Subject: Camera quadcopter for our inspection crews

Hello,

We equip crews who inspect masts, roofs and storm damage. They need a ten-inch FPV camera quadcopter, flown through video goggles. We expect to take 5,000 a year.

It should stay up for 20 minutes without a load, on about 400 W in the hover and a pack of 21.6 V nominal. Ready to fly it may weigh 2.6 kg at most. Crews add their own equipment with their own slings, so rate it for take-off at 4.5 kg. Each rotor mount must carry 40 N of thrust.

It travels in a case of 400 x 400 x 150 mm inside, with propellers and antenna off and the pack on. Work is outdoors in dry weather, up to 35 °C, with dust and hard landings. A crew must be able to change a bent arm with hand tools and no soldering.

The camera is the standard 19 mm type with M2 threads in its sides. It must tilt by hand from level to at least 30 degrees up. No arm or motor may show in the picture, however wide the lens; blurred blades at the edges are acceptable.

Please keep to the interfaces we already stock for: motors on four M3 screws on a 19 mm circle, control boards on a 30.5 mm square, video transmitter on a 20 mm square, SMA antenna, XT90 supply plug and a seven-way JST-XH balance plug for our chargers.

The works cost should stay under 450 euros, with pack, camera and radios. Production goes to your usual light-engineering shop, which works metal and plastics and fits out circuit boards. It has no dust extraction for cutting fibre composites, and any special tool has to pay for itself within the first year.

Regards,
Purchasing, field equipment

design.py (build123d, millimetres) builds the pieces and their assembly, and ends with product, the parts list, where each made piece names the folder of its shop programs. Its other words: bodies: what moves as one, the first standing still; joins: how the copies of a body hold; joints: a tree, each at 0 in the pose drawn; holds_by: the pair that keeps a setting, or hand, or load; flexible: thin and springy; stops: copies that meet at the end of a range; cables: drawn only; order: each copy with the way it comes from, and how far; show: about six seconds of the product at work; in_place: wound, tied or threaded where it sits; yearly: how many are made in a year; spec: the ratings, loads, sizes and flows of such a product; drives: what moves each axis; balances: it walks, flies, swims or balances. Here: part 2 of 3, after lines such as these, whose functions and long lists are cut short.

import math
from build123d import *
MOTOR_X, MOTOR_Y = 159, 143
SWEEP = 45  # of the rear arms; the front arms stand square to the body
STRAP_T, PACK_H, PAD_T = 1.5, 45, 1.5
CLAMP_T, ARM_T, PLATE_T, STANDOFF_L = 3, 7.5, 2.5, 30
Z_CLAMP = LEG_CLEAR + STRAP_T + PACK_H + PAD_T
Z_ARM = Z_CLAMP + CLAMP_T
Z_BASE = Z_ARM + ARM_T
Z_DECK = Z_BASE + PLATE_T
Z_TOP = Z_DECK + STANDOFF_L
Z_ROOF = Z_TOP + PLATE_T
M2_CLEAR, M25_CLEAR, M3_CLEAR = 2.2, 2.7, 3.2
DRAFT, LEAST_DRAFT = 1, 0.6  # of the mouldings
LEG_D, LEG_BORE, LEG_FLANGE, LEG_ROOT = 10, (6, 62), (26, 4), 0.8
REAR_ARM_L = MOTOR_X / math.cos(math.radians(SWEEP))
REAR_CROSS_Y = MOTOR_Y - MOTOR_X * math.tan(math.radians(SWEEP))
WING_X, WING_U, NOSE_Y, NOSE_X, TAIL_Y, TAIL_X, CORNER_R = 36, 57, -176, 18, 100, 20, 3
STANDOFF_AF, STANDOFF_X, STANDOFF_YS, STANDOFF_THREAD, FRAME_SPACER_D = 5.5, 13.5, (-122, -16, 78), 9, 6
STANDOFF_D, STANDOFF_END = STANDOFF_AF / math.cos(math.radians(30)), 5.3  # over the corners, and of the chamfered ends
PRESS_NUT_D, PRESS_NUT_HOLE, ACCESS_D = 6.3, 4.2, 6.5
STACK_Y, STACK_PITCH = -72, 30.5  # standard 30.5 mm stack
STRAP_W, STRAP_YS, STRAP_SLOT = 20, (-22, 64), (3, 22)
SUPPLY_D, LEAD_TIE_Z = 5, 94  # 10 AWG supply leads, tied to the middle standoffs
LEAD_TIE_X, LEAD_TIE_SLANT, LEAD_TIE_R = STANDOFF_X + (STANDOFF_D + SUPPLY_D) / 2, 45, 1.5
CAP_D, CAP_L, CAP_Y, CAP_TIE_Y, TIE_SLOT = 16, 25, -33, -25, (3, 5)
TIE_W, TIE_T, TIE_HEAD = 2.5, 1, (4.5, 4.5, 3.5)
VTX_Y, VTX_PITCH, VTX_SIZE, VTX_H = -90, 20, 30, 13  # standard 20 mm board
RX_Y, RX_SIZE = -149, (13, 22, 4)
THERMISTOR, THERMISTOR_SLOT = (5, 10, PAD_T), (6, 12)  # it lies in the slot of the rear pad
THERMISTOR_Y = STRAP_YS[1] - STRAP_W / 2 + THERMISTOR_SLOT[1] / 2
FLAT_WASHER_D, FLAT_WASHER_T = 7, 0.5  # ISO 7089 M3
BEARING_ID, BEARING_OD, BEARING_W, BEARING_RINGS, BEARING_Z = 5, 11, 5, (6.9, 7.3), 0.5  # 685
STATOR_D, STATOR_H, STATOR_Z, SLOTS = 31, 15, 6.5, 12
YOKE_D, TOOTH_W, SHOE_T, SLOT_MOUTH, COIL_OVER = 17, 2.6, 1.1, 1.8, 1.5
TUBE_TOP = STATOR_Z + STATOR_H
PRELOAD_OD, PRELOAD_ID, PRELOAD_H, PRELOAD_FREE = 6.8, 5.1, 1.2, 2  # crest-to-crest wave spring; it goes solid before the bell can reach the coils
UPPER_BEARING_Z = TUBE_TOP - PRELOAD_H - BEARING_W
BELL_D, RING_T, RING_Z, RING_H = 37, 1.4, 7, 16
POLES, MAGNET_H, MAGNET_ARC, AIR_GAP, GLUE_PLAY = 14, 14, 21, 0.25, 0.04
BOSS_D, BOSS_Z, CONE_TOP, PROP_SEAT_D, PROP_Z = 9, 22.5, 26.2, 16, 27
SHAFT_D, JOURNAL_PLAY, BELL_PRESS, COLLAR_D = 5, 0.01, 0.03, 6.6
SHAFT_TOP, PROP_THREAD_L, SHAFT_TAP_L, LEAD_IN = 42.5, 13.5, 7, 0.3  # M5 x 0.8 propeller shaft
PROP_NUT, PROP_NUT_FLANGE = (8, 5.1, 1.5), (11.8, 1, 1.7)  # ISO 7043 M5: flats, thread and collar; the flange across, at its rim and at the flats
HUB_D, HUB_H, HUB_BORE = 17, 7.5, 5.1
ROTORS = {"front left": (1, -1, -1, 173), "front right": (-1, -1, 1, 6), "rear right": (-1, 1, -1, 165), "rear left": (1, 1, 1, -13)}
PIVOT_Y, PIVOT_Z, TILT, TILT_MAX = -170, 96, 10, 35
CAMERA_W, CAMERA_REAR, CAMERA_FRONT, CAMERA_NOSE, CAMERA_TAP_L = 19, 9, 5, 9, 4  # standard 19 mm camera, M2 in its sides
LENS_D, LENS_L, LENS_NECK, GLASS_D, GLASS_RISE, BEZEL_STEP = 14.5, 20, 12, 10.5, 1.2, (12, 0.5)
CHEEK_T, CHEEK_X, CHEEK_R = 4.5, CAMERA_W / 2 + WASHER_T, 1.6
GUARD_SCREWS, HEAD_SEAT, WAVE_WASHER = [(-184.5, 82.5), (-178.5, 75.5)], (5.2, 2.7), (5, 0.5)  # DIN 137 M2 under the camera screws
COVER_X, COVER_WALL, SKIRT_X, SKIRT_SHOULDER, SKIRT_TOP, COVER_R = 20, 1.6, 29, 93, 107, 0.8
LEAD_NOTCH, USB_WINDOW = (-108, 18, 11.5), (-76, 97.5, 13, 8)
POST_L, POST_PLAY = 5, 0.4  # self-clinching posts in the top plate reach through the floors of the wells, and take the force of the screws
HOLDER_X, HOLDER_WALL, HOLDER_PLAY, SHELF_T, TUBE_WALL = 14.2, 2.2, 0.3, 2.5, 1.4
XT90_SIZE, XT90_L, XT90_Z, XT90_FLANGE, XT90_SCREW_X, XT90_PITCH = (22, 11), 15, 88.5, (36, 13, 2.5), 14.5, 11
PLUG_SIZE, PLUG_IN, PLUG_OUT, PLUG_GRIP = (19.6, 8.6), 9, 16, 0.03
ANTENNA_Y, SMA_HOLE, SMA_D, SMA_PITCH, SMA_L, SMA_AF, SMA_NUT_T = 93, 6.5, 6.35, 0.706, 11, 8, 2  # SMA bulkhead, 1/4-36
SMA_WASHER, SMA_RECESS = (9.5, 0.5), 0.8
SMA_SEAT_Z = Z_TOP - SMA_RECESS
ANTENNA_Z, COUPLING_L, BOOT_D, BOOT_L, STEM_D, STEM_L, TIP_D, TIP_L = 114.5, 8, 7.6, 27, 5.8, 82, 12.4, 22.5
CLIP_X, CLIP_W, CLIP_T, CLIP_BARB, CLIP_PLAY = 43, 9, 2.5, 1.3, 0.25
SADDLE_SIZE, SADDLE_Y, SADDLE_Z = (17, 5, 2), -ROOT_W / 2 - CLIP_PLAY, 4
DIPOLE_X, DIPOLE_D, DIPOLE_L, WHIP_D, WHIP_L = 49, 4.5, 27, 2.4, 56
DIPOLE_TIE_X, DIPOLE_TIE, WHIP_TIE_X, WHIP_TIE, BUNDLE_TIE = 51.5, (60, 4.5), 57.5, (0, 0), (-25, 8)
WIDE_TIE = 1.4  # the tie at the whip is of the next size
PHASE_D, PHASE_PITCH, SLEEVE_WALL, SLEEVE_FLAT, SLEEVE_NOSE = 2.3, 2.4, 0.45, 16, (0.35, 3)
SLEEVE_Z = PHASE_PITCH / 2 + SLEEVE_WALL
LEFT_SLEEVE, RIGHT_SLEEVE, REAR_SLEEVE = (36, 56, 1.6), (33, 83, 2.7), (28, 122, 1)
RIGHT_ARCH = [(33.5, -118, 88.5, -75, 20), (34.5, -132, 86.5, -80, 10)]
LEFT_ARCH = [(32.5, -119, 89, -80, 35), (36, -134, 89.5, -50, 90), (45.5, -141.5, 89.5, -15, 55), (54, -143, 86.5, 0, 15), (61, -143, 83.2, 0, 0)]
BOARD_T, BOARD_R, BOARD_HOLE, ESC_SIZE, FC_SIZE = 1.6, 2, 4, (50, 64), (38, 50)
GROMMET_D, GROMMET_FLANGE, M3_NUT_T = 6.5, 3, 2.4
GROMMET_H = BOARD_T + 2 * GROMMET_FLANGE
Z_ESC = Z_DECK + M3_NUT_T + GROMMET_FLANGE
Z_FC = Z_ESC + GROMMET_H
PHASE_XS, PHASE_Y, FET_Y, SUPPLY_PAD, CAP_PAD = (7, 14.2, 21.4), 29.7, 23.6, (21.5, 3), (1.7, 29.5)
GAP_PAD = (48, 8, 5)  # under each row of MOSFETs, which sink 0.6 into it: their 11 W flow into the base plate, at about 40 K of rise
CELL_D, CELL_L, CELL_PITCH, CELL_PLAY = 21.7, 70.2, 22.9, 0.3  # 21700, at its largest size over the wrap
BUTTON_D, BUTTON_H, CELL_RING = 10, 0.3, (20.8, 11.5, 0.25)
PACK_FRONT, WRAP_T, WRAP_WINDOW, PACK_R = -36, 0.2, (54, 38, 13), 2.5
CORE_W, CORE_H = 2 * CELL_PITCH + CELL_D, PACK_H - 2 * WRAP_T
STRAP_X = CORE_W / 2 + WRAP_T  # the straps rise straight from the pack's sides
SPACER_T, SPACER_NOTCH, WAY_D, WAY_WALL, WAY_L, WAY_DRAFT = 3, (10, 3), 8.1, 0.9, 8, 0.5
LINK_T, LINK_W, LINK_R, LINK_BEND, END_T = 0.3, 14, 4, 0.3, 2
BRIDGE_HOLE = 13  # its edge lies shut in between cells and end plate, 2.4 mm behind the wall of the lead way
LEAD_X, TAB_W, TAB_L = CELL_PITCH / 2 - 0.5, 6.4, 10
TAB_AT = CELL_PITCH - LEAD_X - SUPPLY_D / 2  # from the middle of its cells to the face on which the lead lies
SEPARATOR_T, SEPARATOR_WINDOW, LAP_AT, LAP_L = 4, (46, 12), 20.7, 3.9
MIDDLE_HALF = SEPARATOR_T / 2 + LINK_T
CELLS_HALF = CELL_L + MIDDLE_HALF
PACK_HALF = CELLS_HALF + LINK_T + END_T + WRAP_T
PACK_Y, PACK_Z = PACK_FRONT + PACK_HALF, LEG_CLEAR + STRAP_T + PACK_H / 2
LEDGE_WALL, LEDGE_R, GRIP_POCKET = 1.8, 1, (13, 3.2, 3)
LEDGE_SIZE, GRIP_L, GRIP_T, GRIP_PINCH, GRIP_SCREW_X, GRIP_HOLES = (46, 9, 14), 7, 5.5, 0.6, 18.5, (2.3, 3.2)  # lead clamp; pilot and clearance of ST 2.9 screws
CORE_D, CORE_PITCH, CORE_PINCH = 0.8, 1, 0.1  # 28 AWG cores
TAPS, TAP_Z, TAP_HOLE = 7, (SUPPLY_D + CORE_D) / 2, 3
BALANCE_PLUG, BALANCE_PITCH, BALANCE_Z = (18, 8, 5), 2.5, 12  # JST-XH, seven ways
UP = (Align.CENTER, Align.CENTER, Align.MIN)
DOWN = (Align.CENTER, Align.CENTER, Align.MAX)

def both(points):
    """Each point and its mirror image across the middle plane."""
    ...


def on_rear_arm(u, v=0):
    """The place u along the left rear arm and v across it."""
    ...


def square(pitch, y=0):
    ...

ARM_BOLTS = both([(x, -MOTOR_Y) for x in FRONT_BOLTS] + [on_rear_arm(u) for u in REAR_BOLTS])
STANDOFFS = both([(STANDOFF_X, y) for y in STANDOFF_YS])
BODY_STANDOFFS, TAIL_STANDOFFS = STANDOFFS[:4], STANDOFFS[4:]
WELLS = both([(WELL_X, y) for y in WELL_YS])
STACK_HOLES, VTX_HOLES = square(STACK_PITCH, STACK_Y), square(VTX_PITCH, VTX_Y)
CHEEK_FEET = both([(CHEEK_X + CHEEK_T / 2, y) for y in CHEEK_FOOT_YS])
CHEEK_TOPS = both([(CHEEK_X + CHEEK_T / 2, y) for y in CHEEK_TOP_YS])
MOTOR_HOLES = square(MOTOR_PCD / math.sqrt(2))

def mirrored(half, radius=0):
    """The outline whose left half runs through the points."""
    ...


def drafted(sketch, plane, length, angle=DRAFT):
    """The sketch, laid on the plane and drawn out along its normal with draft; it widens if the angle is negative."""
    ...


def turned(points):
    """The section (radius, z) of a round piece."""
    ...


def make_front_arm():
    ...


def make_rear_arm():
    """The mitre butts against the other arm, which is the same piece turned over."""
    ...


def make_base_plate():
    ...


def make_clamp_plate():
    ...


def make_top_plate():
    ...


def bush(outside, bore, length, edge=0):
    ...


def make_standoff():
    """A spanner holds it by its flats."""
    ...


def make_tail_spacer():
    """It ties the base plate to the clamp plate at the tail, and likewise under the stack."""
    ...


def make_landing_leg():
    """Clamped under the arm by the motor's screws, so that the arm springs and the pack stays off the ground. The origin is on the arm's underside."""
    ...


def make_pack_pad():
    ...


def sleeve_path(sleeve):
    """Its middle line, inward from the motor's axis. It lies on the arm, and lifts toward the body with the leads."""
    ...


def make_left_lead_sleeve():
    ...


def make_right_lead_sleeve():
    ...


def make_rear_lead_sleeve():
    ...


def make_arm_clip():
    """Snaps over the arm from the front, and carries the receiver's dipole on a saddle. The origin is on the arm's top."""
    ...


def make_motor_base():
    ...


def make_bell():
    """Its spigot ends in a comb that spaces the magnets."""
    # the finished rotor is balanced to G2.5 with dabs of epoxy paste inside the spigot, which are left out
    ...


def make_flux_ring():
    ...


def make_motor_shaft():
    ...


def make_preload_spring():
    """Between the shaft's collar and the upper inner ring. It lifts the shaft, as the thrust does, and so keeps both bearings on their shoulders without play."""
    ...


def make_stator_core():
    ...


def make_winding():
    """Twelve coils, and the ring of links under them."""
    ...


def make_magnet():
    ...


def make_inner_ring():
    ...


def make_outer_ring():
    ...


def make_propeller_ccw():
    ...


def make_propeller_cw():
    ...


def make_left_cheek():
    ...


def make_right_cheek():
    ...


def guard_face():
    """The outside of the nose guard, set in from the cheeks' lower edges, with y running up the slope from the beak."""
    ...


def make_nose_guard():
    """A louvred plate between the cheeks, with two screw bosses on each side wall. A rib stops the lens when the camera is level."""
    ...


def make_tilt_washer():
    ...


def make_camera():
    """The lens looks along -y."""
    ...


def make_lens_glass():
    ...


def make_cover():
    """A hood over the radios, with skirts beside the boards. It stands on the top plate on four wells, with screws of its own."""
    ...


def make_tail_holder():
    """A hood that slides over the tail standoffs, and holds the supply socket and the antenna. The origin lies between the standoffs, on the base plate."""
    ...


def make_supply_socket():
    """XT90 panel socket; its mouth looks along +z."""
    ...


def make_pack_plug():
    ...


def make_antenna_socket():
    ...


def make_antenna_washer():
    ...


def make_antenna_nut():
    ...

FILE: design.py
def make_antenna_stem():
    with BuildPart() as part:
        revolve(turned([(0, 0), (BOOT_D / 2, 0), (BOOT_D / 2, BOOT_L - 2), (STEM_D / 2, BOOT_L + 3), (STEM_D / 2, STEM_L), (0, STEM_L)]), Axis.Z)
        with BuildSketch():
            RegularPolygon(SMA_AF / 2, 6, major_radius=False)
        extrude(amount=COUPLING_L)
        Cylinder(SMA_D / 2, Z_TOP - SHELF_T + SMA_L - ANTENNA_Z, align=UP, mode=Mode.SUBTRACT)
    return part.part


def make_antenna_cap():
    with BuildPart() as part:
        revolve(turned([(0, 0), (STEM_D / 2 + 0.7, 0), (TIP_D / 2 - 0.5, 5), (TIP_D / 2, TIP_L), (0, TIP_L)]), Axis.Z)
        fillet(part.edges().sort_by(Axis.Z)[-1], 4.5)
    return part.part


# ================================================================ boards and radios
def board(size):
    with BuildPart() as part:
        with BuildSketch():
            RectangleRounded(*size, BOARD_R)
        extrude(amount=BOARD_T)
        with Locations(*square(STACK_PITCH)):
            Hole(BOARD_HOLE / 2)
    return part.part


def make_speed_controller():
    return board(ESC_SIZE)


def make_flight_controller():
    return board(FC_SIZE)


def make_grommet():
    with BuildPart() as part:
        add(bush(GROMMET_D, M3_CLEAR - 0.1, GROMMET_H, LEAD_IN))
        with Locations((0, 0, GROMMET_FLANGE)):
            add(bush(2 * GROMMET_D, BOARD_HOLE, BOARD_T), mode=Mode.SUBTRACT)
    return part.part


def make_gap_pad():
    with BuildPart() as part:
        Box(*GAP_PAD, align=UP)
    return part.part


def make_thermistor():
    """Its foam back presses it on the middle column of cells, and keeps the clamp plate's cold from it."""
    with BuildPart() as part:
        Box(*THERMISTOR, align=UP)
    return part.part


def make_capacitor():
    with BuildPart() as part:
        Cylinder(CAP_D / 2, CAP_L, align=UP)
        fillet(part.edges().filter_by(GeomType.CIRCLE), 0.8)
    return part.part


def make_video_transmitter():
    """A shielded board on four tapped feet, under a finned heat sink."""
    with BuildPart() as part:
        with Locations(*square(VTX_PITCH)):
            Cylinder(2.2, 2, align=UP)
        with BuildSketch(Plane.XY.offset(2)):
            RectangleRounded(VTX_SIZE, VTX_SIZE, 2)
        extrude(amount=VTX_H - 2)
        with Locations((0, 0, VTX_H)):
            with GridLocations(3.4, 0, 8, 1):
                Box(2, VTX_SIZE, 5, align=DOWN, mode=Mode.SUBTRACT)
        with Locations(*square(VTX_PITCH)):
            Cylinder(2 / 2, 5, align=UP, mode=Mode.SUBTRACT)
    return part.part


def block(size, edge):
    with BuildPart() as part:
        Box(*size, align=UP)
        fillet(part.edges().filter_by(Axis.Y), edge)
    return part.part


def make_receiver():
    return block(RX_SIZE, 1)


def make_dipole():
    """The receiver's T antenna, with its stem along +x."""
    with BuildPart() as part:
        Cylinder(DIPOLE_D / 2, DIPOLE_L, rotation=(0, 90, 0))
        with Locations((DIPOLE_L / 2 - WHIP_D / 2 - 0.2, 0, 0)):
            Cylinder(WHIP_D / 2, WHIP_L, rotation=(90, 0, 0))
    return part.part


def tie_head(radius, turn=0, tail=0, size=1):
    """On a strap that runs round that radius; the cut tail leaves it sideways."""
    with BuildPart() as part:
        with Locations(Rot(0, 0, turn) * Pos(0, radius + TIE_T / 2)):
            Box(*(size * TIE_HEAD[k] for k in (0, 2, 1)), align=(Align.CENTER, Align.MIN, Align.CENTER))
        if tail:
            with Locations(Rot(0, 0, turn) * Pos(0, radius + TIE_T + size * TIE_HEAD[2] / 2)):
                Box(tail + size * TIE_HEAD[0] / 2, TIE_T, size * TIE_W, align=(Align.MIN, Align.CENTER, Align.CENTER))
    return part.part


def cable_tie(radius, half, drop, turn=0, tail=0, size=1):
    """A tie round a cylinder and the flat, drop below its axis, that it lies on."""
    with BuildPart() as part:
        with BuildSketch():
            for grow, mode in ((TIE_T, Mode.ADD), (0, Mode.SUBTRACT)):
                with BuildSketch(mode=mode):
                    Circle(radius + grow)
                    Rectangle(2 * (half + grow), drop + grow, align=(Align.CENTER, Align.MAX))
        extrude(amount=size * TIE_W / 2, both=True)
        add(tie_head(radius, turn, tail, size))
    return part.part


def make_capacitor_tie():
    return cable_tie(CAP_D / 2, CAP_D / 2, CAP_D / 2 + PLATE_T)


def make_lead_tie():
    """It lies slantwise round the crossing of an upright standoff, at the origin, and the level supply lead beside it."""
    slant = math.radians(LEAD_TIE_SLANT)
    span, width = STANDOFF_D + SUPPLY_D, STANDOFF_AF / math.cos(slant) + TIE_W * math.tan(slant)
    with BuildPart() as part:
        with BuildSketch():
            with Locations((SUPPLY_D / 2, 0)):
                for grow, mode in ((TIE_T, Mode.ADD), (0, Mode.SUBTRACT)):
                    RectangleRounded(span + 2 * grow, width + 2 * grow, LEAD_TIE_R + grow, mode=mode)
        extrude(amount=TIE_W / 2, both=True)
        with Locations((SUPPLY_D + (STANDOFF_D + TIE_T) / 2, 0)):
            Box(TIE_HEAD[2], *TIE_HEAD[:2], align=(Align.MIN, Align.CENTER, Align.CENTER))
    return part.part


def make_dipole_tie():
    return cable_tie(DIPOLE_D / 2, SADDLE_SIZE[1] / 2, DIPOLE_D / 2 + SADDLE_SIZE[2], *DIPOLE_TIE)


def make_whip_tie():
    return cable_tie(DIPOLE_D / 2, SADDLE_SIZE[1] / 2, DIPOLE_D / 2 + SADDLE_SIZE[2], *WHIP_TIE, WIDE_TIE)


def make_bundle_tie():
    """Round the three leads of the front left motor, where they stand one above the other to pass the dipole."""
    with BuildPart() as part:
        with BuildSketch():
            SlotCenterToCenter(2 * PHASE_PITCH, PHASE_PITCH + 2 * TIE_T, rotation=90)
            SlotCenterToCenter(2 * PHASE_PITCH, PHASE_PITCH, rotation=90, mode=Mode.SUBTRACT)
        extrude(amount=TIE_W / 2, both=True)
        with Locations((0, PHASE_PITCH)):
            add(tie_head(PHASE_PITCH / 2, *BUNDLE_TIE))
    return part.part


# ================================================================ pack; flat pieces lie in x, y and are stood up in the assembly
CELL_PLACES = [(x * CELL_PITCH, y * CELL_PITCH / 2) for x in (-1, 0, 1) for y in (-1, 1)]
LEAD_WAYS, LEADS = both([(CELL_PITCH / 2, 0)]), both([(LEAD_X, 0)])


def make_cell():
    """The plus end is up."""
    with BuildPart() as part:
        Cylinder(CELL_D / 2, CELL_L - BUTTON_H, align=UP)
        chamfer(part.edges().filter_by(GeomType.CIRCLE), 0.4)
        Cylinder(BUTTON_D / 2, CELL_L, align=UP)
    return part.part


def make_cell_ring():
    """Keeps the link on the plus button off the can's shoulder, which is the minus pole."""
    return bush(*CELL_RING)


def make_cell_spacer():
    """Two collars line the lead ways up to the cells' ends, and keep leads, tabs and balance wires off the cans and the links' edges."""
    slope, tip = math.tan(math.radians(WAY_DRAFT)), WAY_D / 2 + WAY_WALL
    with BuildPart() as part:
        with BuildSketch():
            RectangleRounded(CORE_W, CORE_H, PACK_R)
            with Locations(*CELL_PLACES):
                Circle((CELL_D + CELL_PLAY) / 2, mode=Mode.SUBTRACT)
            with Locations(*[(x, math.copysign(CORE_H / 2, y)) for x, y in CELL_PLACES]):
                Rectangle(*SPACER_NOTCH, mode=Mode.SUBTRACT)
            with Locations(*[(math.copysign(CORE_W / 2, x), math.copysign(CORE_H / 2, y)) for x, y in CELL_PLACES if x]):  # the sleeve holds the corner cells
                Rectangle(CELL_D + SPACER_NOTCH[0], CELL_D + SPACER_NOTCH[0], mode=Mode.SUBTRACT)
        extrude(amount=SPACER_T)
        with Locations(*[(x, y, SPACER_T) for x, y in LEAD_WAYS]):
            Cone(tip + WAY_L * slope, tip, WAY_L, align=UP)
        with Locations(*LEAD_WAYS):
            Cone(WAY_D / 2 + (SPACER_T + WAY_L) * slope, WAY_D / 2, SPACER_T + WAY_L, align=UP, mode=Mode.SUBTRACT)
    return part.part


def pair_plan(end):
    """A strip over two cells, along x, which runs on to end."""
    with BuildSketch() as sketch:
        RectangleRounded(CELL_PITCH + LINK_W, LINK_W, LINK_R)
        Rectangle(end, LINK_W, align=(Align.MIN, Align.CENTER))
    return sketch.sketch


def terminal_plan(end):
    """A strip over two cells, along y, with a tab that runs out to end."""
    with BuildSketch() as sketch:
        RectangleRounded(LINK_W, CELL_PITCH + LINK_W, LINK_R)
        Rectangle(end, TAB_W, align=(Align.MIN, Align.CENTER))
        fillet([v for v in sketch.vertices() if abs(v.X - LINK_W / 2) < 0.01 and abs(v.Y) < TAB_W], 1.5)
    return sketch.sketch


def bent_link(plan, width, face, height):
    """The plan's end is bent up to height, with its outer face at x = face."""
    radius = LINK_BEND + LINK_T
    with BuildPart() as part:
        extrude(plan(face - radius), amount=LINK_T)
        with BuildSketch(Plane.XZ):
            with Locations((face - radius, radius)):
                Circle(radius)
                Circle(LINK_BEND, mode=Mode.SUBTRACT)
                Rectangle(radius, radius, align=(Align.MIN, Align.MAX), mode=Mode.INTERSECT)
            with Locations((face, radius)):
                Rectangle(LINK_T, height - radius, align=(Align.MAX, Align.MIN))
        extrude(amount=width / 2, both=True)
    return part.part


def make_pair_link():
    """Its flange laps on that of the other block over the separator's edge, where the seam is welded from above."""
    return bent_link(pair_plan, LINK_W, LAP_AT, LAP_L)


def make_terminal_link():
    """At each pole. The tab reaches into a lead way; the lead is soldered along it and sleeved before the link is welded on. It loses 0.6 W at 90 A."""
    return bent_link(terminal_plan, TAB_W, TAB_AT, TAB_L)


def make_front_bridge():
    with BuildPart() as part:
        with BuildSketch():
            RectangleRounded(CELL_PITCH + LINK_W, CELL_PITCH + LINK_W, LINK_R)
        extrude(amount=LINK_T)
    return part.part


def make_bridge_link():
    """The rear bridge, which the plus lead passes."""
    with BuildPart() as part:
        add(make_front_bridge())
        Hole(BRIDGE_HOLE / 2)
    return part.part


def make_separator():
    """Between the two blocks of cells. The balance wires are soldered to the pair links in its window."""
    with BuildPart() as part:
        with BuildSketch():
            RectangleRounded(CORE_W, 2 * (LAP_AT - LINK_T - LINK_BEND), PACK_R)
            SlotOverall(*SEPARATOR_WINDOW, mode=Mode.SUBTRACT)
        extrude(amount=SEPARATOR_T)
    return part.part


def make_pack_front():
    with BuildPart() as part:
        with BuildSketch():
            RectangleRounded(CORE_W, CORE_H, PACK_R)
        extrude(amount=END_T)
    return part.part


def ledge_pocket():
    """The ledge is cored out from the inside, up to the bosses of the clamp's screws."""
    width, depth, length = LEDGE_SIZE
    with BuildSketch() as plan:
        with Locations((0, depth / 2)):
            Rectangle(width - 2 * LEDGE_WALL, depth - 2 * LEDGE_WALL)
        with Locations(*LEADS):
            Circle((SUPPLY_D - GRIP_PINCH) / 2 + LEDGE_WALL, mode=Mode.SUBTRACT)
        fillet(plan.vertices(), LEDGE_WALL / 2)
    with BuildPart() as pocket:
        add(drafted(plan.sketch, Plane.XY, END_T + length - LEDGE_WALL, LEAST_DRAFT))
        with BuildSketch(mode=Mode.PRIVATE) as bosses:
            with Locations(*both([(width / 2, depth / 2)])):
                Rectangle(width - 2 * GRIP_SCREW_X + GRIP_HOLES[0] + 2 * LEDGE_WALL, depth)
        add(drafted(bosses.sketch, Plane.XY.offset(END_T + length - GRIP_L + 0.5), GRIP_L, -DRAFT), mode=Mode.SUBTRACT)
    return pocket.part


def make_pack_rear():
    """The end plate, with a hollow ledge on which the leads are clamped."""
    with BuildPart() as part:
        add(drafted(mirrored([(LEDGE_SIZE[0] / 2, -LEDGE_SIZE[1]), (LEDGE_SIZE[0] / 2, LEDGE_SIZE[1])], LEDGE_R), Plane.XY.offset(END_T), LEDGE_SIZE[2], LEAST_DRAFT))
        split(bisect_by=Plane.XZ, keep=Keep.BOTTOM)
        add(make_pack_front())
        fillet(part.faces().filter_by(Plane.XY).sort_by(Axis.Z)[1].inner_wires()[0].edges(), LEDGE_R)
        with Locations(*LEADS):
            Hole((SUPPLY_D - GRIP_PINCH) / 2)
        with BuildSketch():  # the balance wires come out over the supply leads, and that of the rear bridge through a hole of its own
            with Locations(*LEADS):
                Circle(SUPPLY_D / 2 + HOLDER_PLAY)
                Rectangle(4 * CORE_PITCH + HOLDER_PLAY, TAP_Z + CORE_D, align=(Align.CENTER, Align.MAX))
            with Locations((CORE_PITCH, -TAP_Z)):
                Circle(TAP_HOLE / 2)
        extrude(amount=END_T + LEDGE_R, mode=Mode.SUBTRACT)
        add(ledge_pocket(), mode=Mode.SUBTRACT)
        with Locations(*[Location((x, 0, END_T + LEDGE_SIZE[2] - GRIP_L / 2), (90, 0, 0)) for x in (GRIP_SCREW_X, -GRIP_SCREW_X)]):
            Hole(GRIP_HOLES[0] / 2, LEDGE_SIZE[1])
    return part.part


def clamp_pocket():
    with BuildSketch() as plan:
        RectangleRounded(GRIP_POCKET[1], GRIP_POCKET[0], 1)
    return drafted(plan.sketch, Plane.ZX.offset(-GRIP_T), GRIP_POCKET[2])


def make_lead_clamp():
    """Screwed down on the ledge, it pinches both supply leads by 12 % and the balance wires between them, so that no pull reaches a link."""
    with BuildPart() as part:
        add(drafted(mirrored([(GRIP_L / 2, -LEDGE_SIZE[0] / 2), (GRIP_L / 2, LEDGE_SIZE[0] / 2)], 1), Plane.ZX.offset(-GRIP_T), GRIP_T))
        with BuildSketch():
            with Locations(*LEADS):
                Circle((SUPPLY_D - GRIP_PINCH) / 2)
            Rectangle(TAPS * CORE_PITCH + HOLDER_PLAY, 2 * (CORE_D - CORE_PINCH))
        extrude(amount=GRIP_L / 2, both=True, mode=Mode.SUBTRACT)
        add(clamp_pocket(), mode=Mode.SUBTRACT)
        with Locations(*[Location((x, 0, 0), (90, 0, 0)) for x in (GRIP_SCREW_X, -GRIP_SCREW_X)]):
            Hole(GRIP_HOLES[1] / 2)
    return part.part


def make_pack_sleeve():
    """Heat-shrink sleeve, drawn in over both ends."""
    with BuildPart() as part:
        with BuildSketch():
            RectangleRounded(CORE_W + 2 * WRAP_T, PACK_H, PACK_R + WRAP_T)
        extrude(amount=PACK_HALF, both=True)
        with BuildSketch():
            RectangleRounded(CORE_W, CORE_H, PACK_R)
        extrude(amount=PACK_HALF - WRAP_T, both=True, mode=Mode.SUBTRACT)
        with BuildSketch():
            RectangleRounded(*WRAP_WINDOW)
        extrude(amount=PACK_HALF, both=True, mode=Mode.SUBTRACT)
    return part.part


def make_balance_plug():
    return block(BALANCE_PLUG, 0.5)


def make_strap():
    """Under the pack, straight up its sides, through two slots and over the clamp plate: all its tension draws the pack against the pad."""
    with BuildPart() as part:
        with BuildSketch(Plane.XZ):
            for grow, mode in ((STRAP_T, Mode.ADD), (0, Mode.SUBTRACT)):
                with BuildSketch(mode=mode):
                    with Locations((0, PACK_Z)):
                        RectangleRounded(2 * (STRAP_X + grow), PACK_H + 2 * grow, PACK_R + WRAP_T + grow)
                        Rectangle(2 * (STRAP_X + grow), Z_ARM - PACK_Z + grow, align=(Align.CENTER, Align.MIN))
        extrude(amount=STRAP_W / 2, both=True)
    return part.part


# ================================================================ standard fasteners
def screw(d, length, head_d, head_h, key, dome=False):
    """A cap or button head screw with its socket."""
    with BuildPart() as part:
        Cylinder(head_d / 2, head_h, align=UP)
        fillet(part.edges().sort_by(Axis.Z)[-1], head_h * (0.8 if dome else 0.1))
        Cylinder(d / 2, length, align=DOWN)
        with BuildSketch(Plane.XY.offset(head_h)):
            RegularPolygon(key / 2, 6, major_radius=False)
        extrude(amount=-0.55 * head_h, mode=Mode.SUBTRACT)
    return part.part


def countersunk(d, length, key):
    with BuildPart() as part:
        revolve(turned([(0, 0), (0, -length), (d / 2, -length), (d / 2, -0.62 * d), (1.12 * d, 0)]), Axis.Z)
        with BuildSketch():
            RegularPolygon(key / 2, 6, major_radius=False)
        extrude(amount=-0.4 * d, mode=Mode.SUBTRACT)
    return part.part


def nut(d, flats, height, collar=0):
    with BuildPart() as part:
        with BuildSketch():
            RegularPolygon(flats / 2, 6, major_radius=False)
        extrude(amount=height)
        if collar:
            Cylinder(0.47 * flats, height + collar, align=UP)
            fillet(part.edges().sort_by(Axis.Z)[-1], 0.35 * collar)
        Hole(d / 2)
    return part.part


def make_propeller_nut():
    """Its flange spreads the clamping force over the plastic hub."""
    across, rim, root = PROP_NUT_FLANGE
    with BuildPart() as part:
        add(nut(SHAFT_D, *PROP_NUT))
        revolve(turned([(SHAFT_D / 2, 0), (across / 2, 0), (across / 2, rim), (PROP_NUT[0] / 2 - LEAD_IN, root), (SHAFT_D / 2, root)]), Axis.Z)
    return part.part


def make_press_nut():
    with BuildPart() as part:
        Cylinder(PRESS_NUT_D / 2, 1.5, align=UP)
        Cylinder(PRESS_NUT_HOLE / 2, 0.9, align=DOWN)
        Hole(3 / 2)
    return part.part


# ================================================================ places
DOWNWARD, FORWARD, REARWARD = Rot(180, 0, 0), Rot(90, 0, 0), Rot(-90, 0, 0)  # where a piece's z axis points
ARMS = [Location((0, -MOTOR_Y, Z_ARM)), Location((0, -MOTOR_Y, Z_ARM), (0, 0, 180)), Location((0, REAR_CROSS_Y, Z_BASE), (0, 0, 180 - SWEEP)) * DOWNWARD, Location((0, REAR_CROSS_Y, Z_ARM), (0, 0, SWEEP))]
MOTORS = [Location((sx * MOTOR_X, sy * MOTOR_Y, Z_BASE), (0, 0, heading)) for (sx, sy, _, _), heading in zip(ROTORS.values(), (0, 180, 180 - SWEEP, SWEEP))]
PROPS = [(hand, Location((sx * MOTOR_X, sy * MOTOR_Y, Z_BASE + PROP_Z), (0, 0, heading))) for sx, sy, hand, heading in ROTORS.values()]
BEARINGS = [motor * Pos(0, 0, z) for motor in MOTORS for z in (BEARING_Z, UPPER_BEARING_Z)]
PIVOT = Location((0, PIVOT_Y, PIVOT_Z))
CAMERA = PIVOT * Rot(-TILT, 0, 0)
SIDES = [Rot(0, 90, 0), Rot(0, -90, 0)]
HEAD_X = CHEEK_X + CHEEK_T - HEAD_SEAT[1]
CLIP = Location((CLIP_X, -MOTOR_Y, Z_BASE))
DIPOLE = CLIP * Pos(DIPOLE_X - CLIP_X, SADDLE_Y, SADDLE_Z + SADDLE_SIZE[2] + DIPOLE_D / 2)
BUNDLE = Location(LEFT_ARCH[1][:3], (0, 0, LEFT_ARCH[1][3]))
ACROSS = Rot(90, 90, 0)  # a tie round something that runs along x
SOCKET = Location((0, TAIL_Y, XT90_Z)) * REARWARD
PACK = Location((0, PACK_Y, PACK_Z)) * REARWARD
# the middle column of cells has its plus end to the rear, the outer ones to the front
CELLS = [PACK * Pos(x, y, z + (CELL_L if x else 0)) * Rot(180 if x else 0, 0, 0) for z in (-CELLS_HALF, MIDDLE_HALF) for x, y in CELL_PLACES]
FRONT_LINKS, REAR_LINKS = PACK * Pos(0, 0, -CELLS_HALF - LINK_T), PACK * Pos(0, 0, CELLS_HALF)
CELL_SPACERS = [PACK * Pos(0, 0, start + end * CELL_L) * Rot(0, 180 * (1 - end), 0) * Pos(0, 0, -SPACER_T - WAY_L) for start in (-CELLS_HALF, MIDDLE_HALF) for end in (0, 1)]
# the rear block's links sit one thickness higher, so that their flanges lie on those of the front block
PAIR_LINKS = [PACK * Pos(x * CELL_PITCH, -rear * LINK_T, 0) * Rot(0, 180 * rear, 0) * Location((0, 0, -MIDDLE_HALF), (0, 0, -90)) for rear in (0, 1) for x in (-1, 0, 1)]
TERMINALS = [FRONT_LINKS * Location((CELL_PITCH, 0, 0), (0, 0, 180)), REAR_LINKS * Pos(-CELL_PITCH, 0, LINK_T) * DOWNWARD]
GRIP = REAR_LINKS * Pos(0, 0, LINK_T + END_T + LEDGE_SIZE[2] - GRIP_L / 2)


def at(points, z, turn=Rot(0, 0, 0)):
    return [Pos(x, y, z) * turn for x, y in points]


if __name__ == "__main__":
    front_arm, rear_arm, standoff, tail_spacer, press_nut = make_front_arm(), make_rear_arm(), make_standoff(), make_tail_spacer(), make_press_nut()
    motor_base, core, winding, bell, flux_ring, magnet, shaft = make_motor_base(), make_stator_core(), make_winding(), make_bell(), make_flux_ring(), make_magnet(), make_motor_shaft()
    inner_ring, outer_ring, preload_spring, ccw, cw = make_inner_ring(), make_outer_ring(), make_preload_spring(), make_propeller_ccw(), make_propeller_cw()
    rear_sleeve, tilt_washer, grommet, landing_leg = make_rear_lead_sleeve(), make_tilt_washer(), make_grommet(), make_landing_leg()
    cell, cell_spacer, pair_link, terminal_link, strap, pack_pad = make_cell(), make_cell_spacer(), make_pair_link(), make_terminal_link(), make_strap(), make_pack_pad()
    gap_pad, cover_post, grip_screw = make_gap_pad(), bush(PRESS_NUT_HOLE, 3, POST_L), screw(2.9, 13, 5.6, 2.4, 1.8, True)
    arm_screw, tail_screw, stack_screw, foot_screw = countersunk(3, 16, 2), countersunk(3, 20, 2), countersunk(3, 35, 2), countersunk(2.5, 8, 1.5)
    shaft_screw, frame_screw, cover_screw = (screw(3, length, 5.7, 1.65, 2, True) for length in (6, 8, 6))
    motor_screw, cheek_screw, tapping_screw = screw(3, 16, 5.5, 3, 2.5), screw(2.5, 8, 4.7, 1.4, 1.5, True), screw(2.2, 6.5, 4.2, 1.8, 1.3, True)
    camera_screw, radio_screw, socket_screw = screw(2, 8, 3.8, 2, 1.5), screw(2, 6, 3.8, 2, 1.5), screw(2.2, 9.5, 4.2, 1.8, 1.3, True)
    wave_washer, cell_ring, lead_tie = bush(WAVE_WASHER[0], M2_CLEAR, WAVE_WASHER[1]), make_cell_ring(), make_lead_tie()
    flat_washer, stack_nut, stack_lock_nut, prop_nut = bush(FLAT_WASHER_D, M3_CLEAR, FLAT_WASHER_T), nut(3, 5.5, M3_NUT_T), nut(3, 5.5, M3_NUT_T, 1.6), make_propeller_nut()
    assembly = Compound(children=[
        Pos(0, 0, Z_BASE) * make_base_plate(),  # Base plate-1
        Pos(0, 0, Z_CLAMP) * make_clamp_plate(),  # Clamp plate-1
        Pos(0, 0, Z_TOP) * make_top_plate(),  # Top plate-1
        *[place * front_arm for place in ARMS[:2]],  # Front arm
        *[place * rear_arm for place in ARMS[2:]],  # Rear arm
        *[place * press_nut for place in at(ARM_BOLTS, Z_DECK)],  # Press nut
        *[place * arm_screw for place in at(ARM_BOLTS, Z_CLAMP, DOWNWARD)],  # Arm screw
        *[place * standoff for place in at(STANDOFFS, Z_DECK)],  # Standoff
        *[place * tail_spacer for place in at(TAIL_STANDOFFS, Z_ARM)],  # Tail spacer
        *[place * tail_screw for place in at(TAIL_STANDOFFS, Z_CLAMP, DOWNWARD)],  # Tail screw
        *[place * frame_screw for place in at(BODY_STANDOFFS, Z_BASE, DOWNWARD) + at(STANDOFFS, Z_ROOF)],  # Frame screw
        *[motor * motor_base for motor in MOTORS],  # Motor base
        *[motor * Pos(0, 0, STATOR_Z) * core for motor in MOTORS],  # Stator core
        *[motor * Pos(0, 0, STATOR_Z) * winding for motor in MOTORS],  # Winding
        *[place * outer_ring for place in BEARINGS],  # Bearing outer ring
        *[place * inner_ring for place in BEARINGS],  # Bearing inner ring
        *[motor * Pos(0, 0, TUBE_TOP - PRELOAD_H) * preload_spring for motor in MOTORS],  # Preload spring
        *[motor * shaft for motor in MOTORS],  # Motor shaft
        *[motor * bell for motor in MOTORS],  # Bell
        *[motor * Pos(0, 0, RING_Z) * flux_ring for motor in MOTORS],  # Flux ring
        *[motor * Location((0, 0, RING_Z), (0, 0, k * 360 / POLES)) * magnet for motor in MOTORS for k in range(POLES)],  # Magnet
        *[motor * flat_washer for motor in MOTORS],  # Shaft washer
        *[motor * DOWNWARD * shaft_screw for motor in MOTORS],  # Shaft screw
        *[motor * Pos(0, 0, -ARM_T) * landing_leg for motor in MOTORS],  # Landing leg
        *[motor * place * flat_washer for motor in MOTORS for place in at(MOTOR_HOLES, -ARM_T - LEG_FLANGE[1], DOWNWARD)],  # Motor washer
        *[motor * place * motor_screw for motor in MOTORS for place in at(MOTOR_HOLES, -ARM_T - LEG_FLANGE[1] - FLAT_WASHER_T, DOWNWARD)],  # Motor screw
        *[place * cw for hand, place in PROPS if hand < 0],  # Propeller CW
        *[place * ccw for hand, place in PROPS if hand > 0],  # Propeller CCW
        *[place * Pos(0, 0, HUB_H) * prop_nut for _, place in PROPS],  # Propeller nut
        MOTORS[0] * make_left_lead_sleeve(),  # Left lead sleeve-1
        MOTORS[1] * make_right_lead_sleeve(),  # Right lead sleeve-1
        *[motor * rear_sleeve for motor in MOTORS[2:]],  # Rear lead sleeve
        *[place * tail_spacer for place in at(STACK_HOLES, Z_ARM)],  # Stack spacer
        *[place * stack_screw for place in at(STACK_HOLES, Z_CLAMP, DOWNWARD)],  # Stack screw
        *[place * stack_nut for place in at(STACK_HOLES, Z_DECK)],  # Stack nut
        *[place * grommet for z in (Z_ESC, Z_FC) for place in at(STACK_HOLES, z - GROMMET_FLANGE)],  # Grommet
        *[Pos(0, STACK_Y + y, Z_DECK) * gap_pad for y in (-FET_Y, FET_Y)],  # Gap pad
        Pos(0, STACK_Y, Z_ESC) * make_speed_controller(),  # Speed controller-1
        Pos(0, STACK_Y, Z_FC) * make_flight_controller(),  # Flight controller-1
        *[place * stack_lock_nut for place in at(STACK_HOLES, Z_FC + BOARD_T + GROMMET_FLANGE)],  # Stack lock nut
        Pos(0, CAP_Y, Z_DECK + CAP_D / 2) * REARWARD * make_capacitor(),  # Capacitor-1
        Pos(0, CAP_TIE_Y, Z_DECK + CAP_D / 2) * FORWARD * make_capacitor_tie(),  # Capacitor tie-1
        *[Location((x, y, LEAD_TIE_Z), (-LEAD_TIE_SLANT, 0, 180 * (x < 0))) * lead_tie for x, y in BODY_STANDOFFS[2:]],  # Lead tie
        PIVOT * Pos(CHEEK_X, 0, 0) * make_left_cheek(),  # Left cheek-1
        PIVOT * Pos(-CHEEK_X, 0, 0) * make_right_cheek(),  # Right cheek-1
        *[place * foot_screw for place in at(CHEEK_FEET, Z_CLAMP, DOWNWARD)],  # Cheek foot screw
        *[place * cheek_screw for place in at(CHEEK_TOPS, Z_ROOF)],  # Cheek top screw

        guard_face().location * make_nose_guard(),  # Nose guard-1
        *[Pos(0, y, z) * side * Pos(0, 0, HEAD_X) * tapping_screw for side in SIDES for y, z in GUARD_SCREWS],  # Guard screw
        CAMERA * make_camera(),  # Camera-1
        CAMERA * FORWARD * Pos(0, 0, LENS_L - GLASS_RISE - 1) * make_lens_glass(),  # Lens glass-1
        *[PIVOT * side * Pos(0, 0, CAMERA_W / 2) * tilt_washer for side in SIDES],  # Tilt washer
        *[PIVOT * side * Pos(0, 0, HEAD_X) * wave_washer for side in SIDES],  # Wave washer
        *[PIVOT * side * Pos(0, 0, HEAD_X + WAVE_WASHER[1]) * camera_screw for side in SIDES],  # Camera screw
        Pos(0, VTX_Y, Z_ROOF) * make_video_transmitter(),  # Video transmitter-1
        *[place * radio_screw for place in at(VTX_HOLES, Z_TOP, DOWNWARD)],  # Transmitter screw
        Pos(0, RX_Y, Z_ROOF) * make_receiver(),  # Receiver-1
        Pos(0, 0, 0) * make_cover(),  # Cover-1
        *[place * cover_post for place in at(WELLS, Z_TOP)],  # Cover post
        *[place * flat_washer for place in at(WELLS, Z_TOP + POST_L)],  # Cover washer
        *[place * cover_screw for place in at(WELLS, Z_TOP + POST_L + FLAT_WASHER_T)],  # Cover screw
        Pos(0, STANDOFF_YS[2], Z_DECK) * make_tail_holder(),  # Tail holder-1
        SOCKET * make_supply_socket(),  # Supply socket-1
        *[SOCKET * place * socket_screw for place in at(both([(XT90_SCREW_X, 0)]), XT90_FLANGE[2])],  # Socket screw
        Pos(0, ANTENNA_Y, Z_TOP - SHELF_T) * make_antenna_socket(),  # Antenna socket-1
        Pos(0, ANTENNA_Y, SMA_SEAT_Z) * make_antenna_washer(),  # Antenna washer-1
        Pos(0, ANTENNA_Y, SMA_SEAT_Z + SMA_WASHER[1]) * make_antenna_nut(),  # Antenna nut-1
        Pos(0, ANTENNA_Y, ANTENNA_Z) * make_antenna_stem(),  # Antenna stem-1
        Pos(0, ANTENNA_Y, ANTENNA_Z + STEM_L) * make_antenna_cap(),  # Antenna cap-1
        CLIP * make_arm_clip(),  # Arm clip-1
        DIPOLE * make_dipole(),  # Dipole-1
        DIPOLE * Pos(DIPOLE_TIE_X - DIPOLE_X, 0, 0) * ACROSS * make_dipole_tie(),  # Dipole tie-1
        DIPOLE * Pos(WHIP_TIE_X - DIPOLE_X, 0, 0) * ACROSS * make_whip_tie(),  # Whip tie-1
        BUNDLE * ACROSS * make_bundle_tie(),  # Bundle tie-1
        *[Pos(0, y, Z_CLAMP - PAD_T) * pack_pad for y in STRAP_YS],  # Pack pad
        Pos(0, THERMISTOR_Y, Z_CLAMP - PAD_T) * make_thermistor(),  # Thermistor-1
        *[place * cell for place in CELLS],  # Cell
        *[place * Pos(0, 0, CELL_L - BUTTON_H) * cell_ring for place in CELLS],  # Cell ring
        *[place * cell_spacer for place in CELL_SPACERS],  # Cell spacer
        *[place * pair_link for place in PAIR_LINKS],  # Pair link
        PACK * Pos(0, 0, -SEPARATOR_T / 2) * make_separator(),  # Separator-1
        *[place * terminal_link for place in TERMINALS],  # Terminal link
        FRONT_LINKS * Pos(-CELL_PITCH / 2, 0, 0) * make_front_bridge(),  # Front bridge-1
        REAR_LINKS * Pos(CELL_PITCH / 2, 0, 0) * make_bridge_link(),  # Bridge link-1
        FRONT_LINKS * Pos(0, 0, -END_T) * make_pack_front(),  # Pack front-1
        REAR_LINKS * Pos(0, 0, LINK_T) * make_pack_rear(),  # Pack rear-1
        GRIP * make_lead_clamp(),  # Lead clamp-1
        *[GRIP * Pos(x, -GRIP_T, 0) * FORWARD * grip_screw for x in (GRIP_SCREW_X, -GRIP_SCREW_X)],  # Lead clamp screw
        PACK * make_pack_sleeve(),  # Pack sleeve-1
        REAR_LINKS * Pos(0, -BALANCE_Z, LINK_T + END_T) * make_balance_plug(),  # Balance plug-1
        SOCKET * Pos(0, 0, XT90_FLANGE[2]) * make_pack_plug(),  # Pack plug-1
        *[Pos(0, y, 0) * strap for y in STRAP_YS],  # Strap
    ])


# ================================================================ product
def copies(name, last, first=1):
    return [f"{name}-{k}" for k in range(first, last + 1)]


def put(names, way, travel):
    return {"put": names if isinstance(names, list) else [names], "from": list(way), "travel": travel}


def thread(male, d, pitch, start, end):
    return {"male": male, "d": d, "pitch": pitch, "from": list(start), "to": list(end)}


def made(folder, material, finish, **more):
    return {"folder": folder, "material": material, "finish": finish, **more}


ABOVE, BELOW, AHEAD, BEHIND, LEFT, RIGHT = (0, 0, 1), (0, 0, -1), (0, -1, 0), (0, 1, 0), (1, 0, 0), (-1, 0, 0)
PLATE_ALLOY, ARM_ALLOY, FRAME_LOOK, BLACK_METAL, COVER_LOOK, BLACK = "aluminium 6061-T6", "aluminium 7075-T6", "#3d3d3b anodised", "#17171a anodised", "#626a72 plastic", "#1c1c1e plastic"
PROP_COPIES = ["Propeller CW-1", "Propeller CCW-1", "Propeller CW-2", "Propeller CCW-2"]
ARM_COPIES = copies("Front arm", 2) + copies("Rear arm", 2)
SLEEVE_COPIES = ["Left lead sleeve-1", "Right lead sleeve-1", *copies("Rear lead sleeve", 2)]
SADDLE_TIES = ["Dipole tie-1", "Whip tie-1"]
STATOR = "wound brushless motor stator 3115, 12 slots, 900 rpm/V, 25 V, 62 A peak"
FULL_THRUST = 40  # newtons, of one rotor
CAMERA_UNIT = "FPV camera 19 mm with 2.1 mm lens, 5 V 0.6 W"
ANTENNA_UNIT = "5.8 GHz video antenna, SMA, 105 mm"


def magnets(n):
    return copies("Magnet", n * POLES, (n - 1) * POLES + 1)


def rotor_copies(n):
    return [f"{name}-{n}" for name in ("Motor shaft", "Bell", "Flux ring", "Preload spring", "Shaft washer", "Shaft screw", "Propeller nut")] + [PROP_COPIES[n - 1], *copies("Bearing inner ring", 2 * n, 2 * n - 1), *magnets(n)]


def motor_joins(n):
    return [[f"Stator core-{n}", f"Motor base-{n}", "glue"], [f"Bell-{n}", f"Motor shaft-{n}", "press"], [f"Flux ring-{n}", f"Bell-{n}", "glue"],
            *[[ring, f"Motor base-{n}", "press"] for ring in copies("Bearing outer ring", 2 * n, 2 * n - 1)], *[[copy, f"Flux ring-{n}", "glue"] for copy in magnets(n)],
            [SLEEVE_COPIES[n - 1], ARM_COPIES[n - 1], "glue"]]  # the sleeve's outer end is on double-sided tape


def motor_steps(n):
    return [{"group": f"rotor {n}", "steps": [{"put": [f"Bell-{n}"]}, put(f"Motor shaft-{n}", BELOW, 30), put(f"Flux ring-{n}", BELOW, 25), put(magnets(n), BELOW, 25), put(f"Preload spring-{n}", BELOW, 25)]},
            {"group": f"motor {n}", "steps": [
                {"put": [f"Motor base-{n}"]}, put([f"Bearing outer ring-{2 * n - 1}", f"Bearing inner ring-{2 * n - 1}"], BELOW, 10),
                put([f"Bearing outer ring-{2 * n}", f"Bearing inner ring-{2 * n}"], ABOVE, 10), put([f"Stator core-{n}", f"Winding-{n}"], ABOVE, 20),
                put(f"@rotor {n}", ABOVE, 30), put(f"Shaft washer-{n}", BELOW, 5), put(f"Shaft screw-{n}", BELOW, 10)]},
            put(f"@motor {n}", ABOVE, 20), put(f"Landing leg-{n}", BELOW, 20), put(copies("Motor washer", 4 * n, 4 * n - 3), BELOW, 5), put(copies("Motor screw", 4 * n, 4 * n - 3), BELOW, 15)]


def board_steps(name, first):
    return [{"group": name, "steps": [{"put": [f"{name}-1"]}, put(copies("Grommet", first + 3, first), ABOVE, 8)]}, put(f"@{name}", ABOVE, 40)]


def cell_block_steps(n):
    inner, outer, bridge = (BEHIND, AHEAD, "Front bridge-1") if n == 1 else (AHEAD, BEHIND, "Bridge link-1")
    rings = copies("Cell ring", 6 * n, 6 * n - 5)
    return [{"group": f"cell block {n}", "steps": [
        {"put": [f"Cell spacer-{2 * n - 1}"]}, put(copies("Cell", 6 * n, 6 * n - 5), BEHIND, 30), put(f"Cell spacer-{2 * n}", BEHIND, 30), put(rings[:2] + rings[4:], AHEAD, 5), put(rings[2:4], BEHIND, 5),
        put(copies("Pair link", 3 * n, 3 * n - 2), inner, 5), put([f"Terminal link-{n}", bridge], outer, 15)]}]


PACK_JOINS = [*[[f"Cell-{k + 1}", f"Cell spacer-{2 * (k // 6) + s}", "glue"] for k in range(12) for s in (1, 2)], *[[f"Cell ring-{k + 1}", f"Cell-{k + 1}", "glue"] for k in range(12)],
              *[[f"Cell-{k + 1}", f"Pair link-{k // 2 + 1}", "weld"] for k in range(12)],
              *[[f"Pair link-{k}", f"Pair link-{k + 3}", "weld"] for k in (1, 2, 3)], ["Separator-1", "Pair link-2", "glue"],  # all links are laser welded
              *[[f"Cell-{k + 1}", link, "weld"] for k, link in enumerate(4 * ["Front bridge-1"] + 2 * ["Terminal link-1"] + 2 * ["Terminal link-2"] + 4 * ["Bridge link-1"])],
              ["Pack front-1", "Front bridge-1", "glue"], ["Pack rear-1", "Bridge link-1", "glue"],
              ["Balance plug-1", "Pack rear-1", "glue"],  # it hangs on 60 mm of free wire, and is taped down for flight
              *[["Pack sleeve-1", end, "crimp"] for end in ("Pack front-1", "Pack rear-1")]]

THREAD_LOCK = [[screw_copy, held, "glue"] for screws, tapped in (
    (copies("Arm screw", 8), copies("Press nut", 8)), (copies("Frame screw", 10), copies("Standoff", 4) + copies("Standoff", 6)), (copies("Tail screw", 2), copies("Standoff", 6, 5)),
    (copies("Cover screw", 4), copies("Cover post", 4)), (copies("Stack screw", 4), copies("Stack nut", 4)),
    (copies("Motor screw", 16), [copy for copy in copies("Motor base", 4) for _ in MOTOR_HOLES]), (copies("Shaft screw", 4), copies("Motor shaft", 4)),
    *[(copies(name, 4), 2 * ["Left cheek-1", "Right cheek-1"]) for name in ("Cheek foot screw", "Cheek top screw")],
    (copies("Camera screw", 2), 2 * ["Camera-1"]), (copies("Transmitter screw", 4), 4 * ["Video transmitter-1"])) for screw_copy, held in zip(screws, tapped)]


def cable(d, finish, points, first=None, last=None, ends=("frame", "frame")):
    """A cable that runs smoothly through the points; first and last are its headings at the ends."""
    points = [Vector(point) for point in points]
    ways = [(b - a).normalized() for a, b in zip(points, points[1:])]
    headings = [Vector(first or ways[0]), *[a + b for a, b in zip(ways, ways[1:])], Vector(last or ways[-1])]
    bodies = [ends[0], *["frame"] * (len(points) - 2), ends[1]]
    return {"d": d, "finish": finish, "through": [[body, [round(v, 2) for v in point], [round(v, 3) for v in heading.normalized()]] for body, point, heading in zip(bodies, points, headings)]}


def harness(colours, points, **how):
    """Cores side by side at the pitch of their JST-SH plugs; a way without a colour is empty."""
    return [cable(CORE_D, f"{colour} plastic", [Vector(point) + Vector((k - (len(colours) - 1) / 2) * CORE_PITCH, 0, 0) for point in points], **how) for k, colour in enumerate(colours) if colour]


LEAD_LOOK = "#45474a rubber"
ESC_FACE, ON_ARM, AT_COIL = Z_ESC + BOARD_T, Z_BASE + SLEEVE_Z, Z_BASE + STATOR_Z - COIL_OVER - PHASE_D / 2
ESC_PLUG_Z, FC_PLUG_Z, FC_FRONT, FC_REAR = ESC_FACE + 1.5, Z_FC + BOARD_T + 1.5, STACK_Y - FC_SIZE[1] / 2, STACK_Y + FC_SIZE[1] / 2


def along_arm(sleeve):
    """Distances from the motor and heights of its leads, outward through the sleeve and up to the coils."""
    path = sleeve_path(sleeve)
    return [*[(-(path @ (k / 6)).X, Z_BASE + (path @ (k / 6)).Z) for k in range(6, -1, -1)], (22, ON_ARM), (11, AT_COIL)]


def front_lead(side, k):
    """Phase k leaves the cover through its notch, and arches forward to the arm."""
    v, z = (k - 1) * PHASE_PITCH, ESC_FACE + PHASE_D / 2
    arch, sleeve = (LEFT_ARCH, LEFT_SLEEVE) if side > 0 else (RIGHT_ARCH, RIGHT_SLEEVE)
    path = [(PHASE_XS[k], STACK_Y - PHASE_Y, z), (SKIRT_X - 2, LEAD_NOTCH[0] + v, z), *[tuple((Location(row[:3], (0, 0, row[3])) * Rot(row[4], 0, 0) * Pos(0, v, 0)).position) for row in arch],
            *[(MOTOR_X - u, -MOTOR_Y + v, height) for u, height in along_arm(sleeve)]]
    return cable(PHASE_D, LEAD_LOOK, [(side * x, y, z) for x, y, z in path], first=(side * (0.8, 1.6, 2)[k], -1, 0))


def rear_lead(side, k):
    v, z = (1 - k) * PHASE_PITCH, ESC_FACE + PHASE_D / 2
    path = [(PHASE_XS[k], STACK_Y + PHASE_Y, z), (23 - v, -21 + v / 2, 88.3), (*on_rear_arm(45, v - 5), 86.3), (*on_rear_arm(60, v), 83.3), (*on_rear_arm(70, v), 81.4),
            *[(*on_rear_arm(REAR_ARM_L - u, v), height) for u, height in along_arm(REAR_SLEEVE)]]
    return cable(PHASE_D, LEAD_LOOK, [(side * x, y, z) for x, y, z in path])


def supply_leads(side, finish):
    """Plus runs on the left, minus on the right: from the cells to the plug, and from the socket to the speed controller and its capacitor."""
    pin, way, plug_end = side * XT90_PITCH / 2, side * LEAD_X, TAIL_Y + XT90_FLANGE[2] + PLUG_OUT
    terminal, clamp_end = PACK_Y - CELLS_HALF + 1 if side > 0 else PACK_Y + CELLS_HALF + LINK_T - TAB_L, GRIP.position.Y + GRIP_L
    return [cable(SUPPLY_D, finish, [(pin, plug_end, XT90_Z), ((pin + way) / 2, clamp_end, XT90_Z), (way, clamp_end + (XT90_Z - PACK_Z) / 2, (XT90_Z + PACK_Z) / 2), (way, clamp_end, PACK_Z),
                                     (way, clamp_end - GRIP_L / 2, PACK_Z), (way, terminal, PACK_Z)], first=BEHIND),
            cable(SUPPLY_D, finish, [(side * SUPPLY_PAD[0], STACK_Y + SUPPLY_PAD[1], ESC_FACE + SUPPLY_D / 2), (side * 22, -45, 93.3), (side * LEAD_TIE_X, STANDOFF_YS[1], LEAD_TIE_Z),
                                     (side * 16, 15, 92.5), (pin, 58, XT90_Z), (pin, 70, XT90_Z), (pin, TAIL_Y - XT90_L, XT90_Z)]),
            cable(1.2, finish, [(side * CAP_PAD[0], STACK_Y + CAP_PAD[1], ESC_FACE + 0.6), (side * 3.75, CAP_Y, Z_DECK + CAP_D / 2)])]


def balance_wire(k):
    """From the link at the k-th step of the pack's voltage, along a lead way, through the clamp and in a free loop to its way of the plug. Places are from the pack's middle."""
    face, pin, lane = PACK_HALF - WRAP_T, (k - 3) * BALANCE_PITCH, (k - 3) * CORE_PITCH
    way = -LEAD_X + (k - 1.5) * CORE_PITCH if k < 4 else lane if k == 4 else LEAD_X + (k - 5.5) * CORE_PITCH
    tab, pair = CELL_PITCH - TAB_AT - CORE_D / 2, CELL_PITCH - LINK_W / 2 + 2
    x, y = [(-tab, CELLS_HALF - 6), (-pair, 0), (way, -CELLS_HALF), (pair - CELL_PITCH, 0), (way, CELLS_HALF + LINK_T), (pair, 0), (tab, 6 - CELLS_HALF)][k]
    inside = [(x, y or CORE_D / 2 - SEPARATOR_T / 2, TAP_Z), *[(way, along, TAP_Z) for along in (y + 2, y + 4, face - END_T) if k != 4], (way, face, TAP_Z)]
    clamp = [(lane, face + LEDGE_SIZE[2] + run, CORE_D / 2) for run in (-GRIP_L, 1 - GRIP_L, -1, 0)]
    loop = [(pin / 2, face + 26, 12), (pin * 0.8, face + 15, 28), (pin, face + BALANCE_PLUG[2] / 2, BALANCE_Z + BALANCE_PLUG[1] / 2)]
    return cable(CORE_D, "white plastic", [(x, PACK_Y + y, PACK_Z + z) for x, y, z in inside + clamp + loop], last=BELOW)


# Rails: the pack gives 21.6 V (25.2 V full) through the XT90 and 10 AWG leads to the speed controller; pulling the plug cuts the drives. A hover takes 24 A, and 46 A or more at the take-off limit.
#   Its cells rise 40 K on 50 A in 8 minutes, on 68 A (all four drives at their rated torque) in 3 minutes, or on 90 A in 90 s. The flight controller reads the shunts,
#   holds the sum to 90 A, and lands when the thermistor on the pack reads 55 degrees; above 100 A the speed controller's over-current inputs cut each pulse short, without firmware.
#   Like all flight packs it has no fuse or protection chip, which could cut it in the air: the flight controller warns the pilot at 3.3 V a cell, and at 3 V sinks by its barometer
#   and lands; the charger watches each cell through the balance plug. The boards' firmware is left out
#   Each motor: one bridge of six 100 A MOSFETs on the speed controller and three 18 AWG leads; 25 A in the phases lasting (17 A from the pack), 62 A peak.
#   The peak is for one motor at a time, to turn the aircraft; all four at once get 22 A each from the pack, and lift 80 N. The driver's amplifiers read the rotor's place from the idle phase.
#   Flight controller: pack voltage, 0.4 A, with four throttle lines and the current signal, by the flat eight-way harness. The radio's arming switch stops the motors.
#   Its 5 V rail, 0.4 A: camera (three-way harness, with video) and receiver (four-way harness, serial port). Its 3.3 V rail, 0.2 A: processor, gyroscope, barometer and overlay.
#   The 5 V rail is fed through one diode from its converter and through another from USB, so that neither source feeds the other.
#   Its 9 V rail, 0.5 A: video transmitter (four cores in a five-way plug, so that it fits no 5 V socket). Coaxial leads join each radio to its antenna.
CABLES = [*[lead(side, k) for lead in (front_lead, rear_lead) for side in (1, -1) for k in range(3)], *supply_leads(1, "red rubber"), *supply_leads(-1, "black rubber"),
          *[balance_wire(k) for k in range(TAPS)],
          *harness(["black", "white"], [(0, THERMISTOR_Y - THERMISTOR[1] / 2, Z_CLAMP - PAD_T / 2), (0, 50, 67.5), (0, 42, 71.5), (-3, 33, 78.5), (-6, 20, 87), (-8, 0, 95), (-8, -20, 100), (-8, -38, 99.5),
                                        (-8, FC_REAR, FC_PLUG_Z)], first=AHEAD, last=AHEAD),
          *harness(["red", "black", "yellow", None, *4 * ["white"]],
                   [(0, STACK_Y - 18.5, ESC_PLUG_Z), (0, FC_FRONT - 4, ESC_PLUG_Z), (0, FC_FRONT - 7.8, (ESC_PLUG_Z + FC_PLUG_Z) / 2), (0, FC_FRONT - 4, FC_PLUG_Z), (0, FC_FRONT, FC_PLUG_Z)]),
          *harness(["red", "black", "yellow"], [(CAMERA * Pos(0, CAMERA_REAR, 3)).position, (-2, -146, 93), (-6, -128, 95), (-9.5, -108, FC_PLUG_Z), (-10, FC_FRONT, FC_PLUG_Z)], last=BEHIND, ends=("camera", "frame")),
          *harness(["red", "black", "white", "green"], [(10.5, FC_FRONT, FC_PLUG_Z), (7, -110, 101), (-2, -120, 111), (-2, -129, Z_ROOF + 2), (-2, RX_Y + RX_SIZE[1] / 2, Z_ROOF + 2)], first=AHEAD),
          cable(1.2, "dark grey rubber", [(3.5, RX_Y + RX_SIZE[1] / 2, Z_ROOF + 2), (3.5, -130, Z_ROOF + 2), (3.5, -124, 109), (5, -129, 98), (12, -143, 90), (24, -153.5, 86), (DIPOLE * Pos(-DIPOLE_L / 2, 0, 0)).position], last=LEFT),
          *harness([None, "green", "yellow", "black", "red"], [(4.5, FC_REAR, FC_PLUG_Z), (4.5, FC_REAR + 9, 106.5), (4.5, FC_REAR - 1, 116), (4.5, VTX_Y + VTX_SIZE / 2, Z_ROOF + 4.5)], first=BEHIND, last=AHEAD),
          cable(2.5, "black rubber", [(-5, VTX_Y + VTX_SIZE / 2, Z_ROOF + 4.5), (-5, -62, 115), (-4, -46, 107.5), (0, -20, 106), (0, 55, 102), (0, 70, 102), (0, ANTENNA_Y - 3, 102)], first=BEHIND)]

product = {
    "name": "Ten-inch FPV camera quadcopter",
    "yearly": 5000,
    "pieces": {
        "Base plate": made("base_plate", PLATE_ALLOY, FRAME_LOOK),
        "Clamp plate": made("clamp_plate", PLATE_ALLOY, FRAME_LOOK),
        "Top plate": made("top_plate", PLATE_ALLOY, FRAME_LOOK),
        "Front arm": made("front_arm", ARM_ALLOY, FRAME_LOOK),
        "Rear arm": made("rear_arm", ARM_ALLOY, FRAME_LOOK),
        "Standoff": made("standoff", "aluminium 6061-T6", BLACK_METAL),
        "Tail spacer": made("tail_spacer", "aluminium 6061-T6", BLACK_METAL),
        "Stack spacer": made("tail_spacer", "aluminium 6061-T6", BLACK_METAL),
        "Landing leg": made("landing_leg", "aluminium 6061-T6", BLACK_METAL),
        "Thermistor": {"bought": "flat NTC thermistor 10 kOhm on silicone foam, 5 x 10 x 1.5, with leads", "material": "silicone", "finish": BLACK, "grams": 0.3},
        "Motor base": made("motor_base", "aluminium 7075-T6", BLACK_METAL),
        "Bell": made("bell", "aluminium 7075-T6", BLACK_METAL),
        "Flux ring": made("flux_ring", "mild steel S235", "#17171a paint"),
        "Motor shaft": made("motor_shaft", "stainless steel 420", "stainless steel", threads=[thread(True, 5, 0.8, (0, 0, SHAFT_TOP), (0, 0, SHAFT_TOP - PROP_THREAD_L))]),
        "Propeller CW": made("propeller_cw", "PA6-GF30", "#59616b plastic"),
        "Propeller CCW": made("propeller_ccw", "PA6-GF30", "#59616b plastic"),
        "Left cheek": made("left_cheek", "aluminium 7075-T6", "#4d535a anodised"),
        "Right cheek": made("right_cheek", "aluminium 7075-T6", "#4d535a anodised"),
        "Nose guard": made("nose_guard", "PA6", "#3a3632 plastic"),
        "Tilt washer": made("tilt_washer", "acetal (POM)", "#5a5d60 plastic"),
        "Cover": made("cover", "ASA", COVER_LOOK),
        "Tail holder": made("tail_holder", "PA6", BLACK),
        "Arm clip": made("arm_clip", "PA6", BLACK),
        "Speed controller": made("speed_controller", "FR4", "black plastic"),
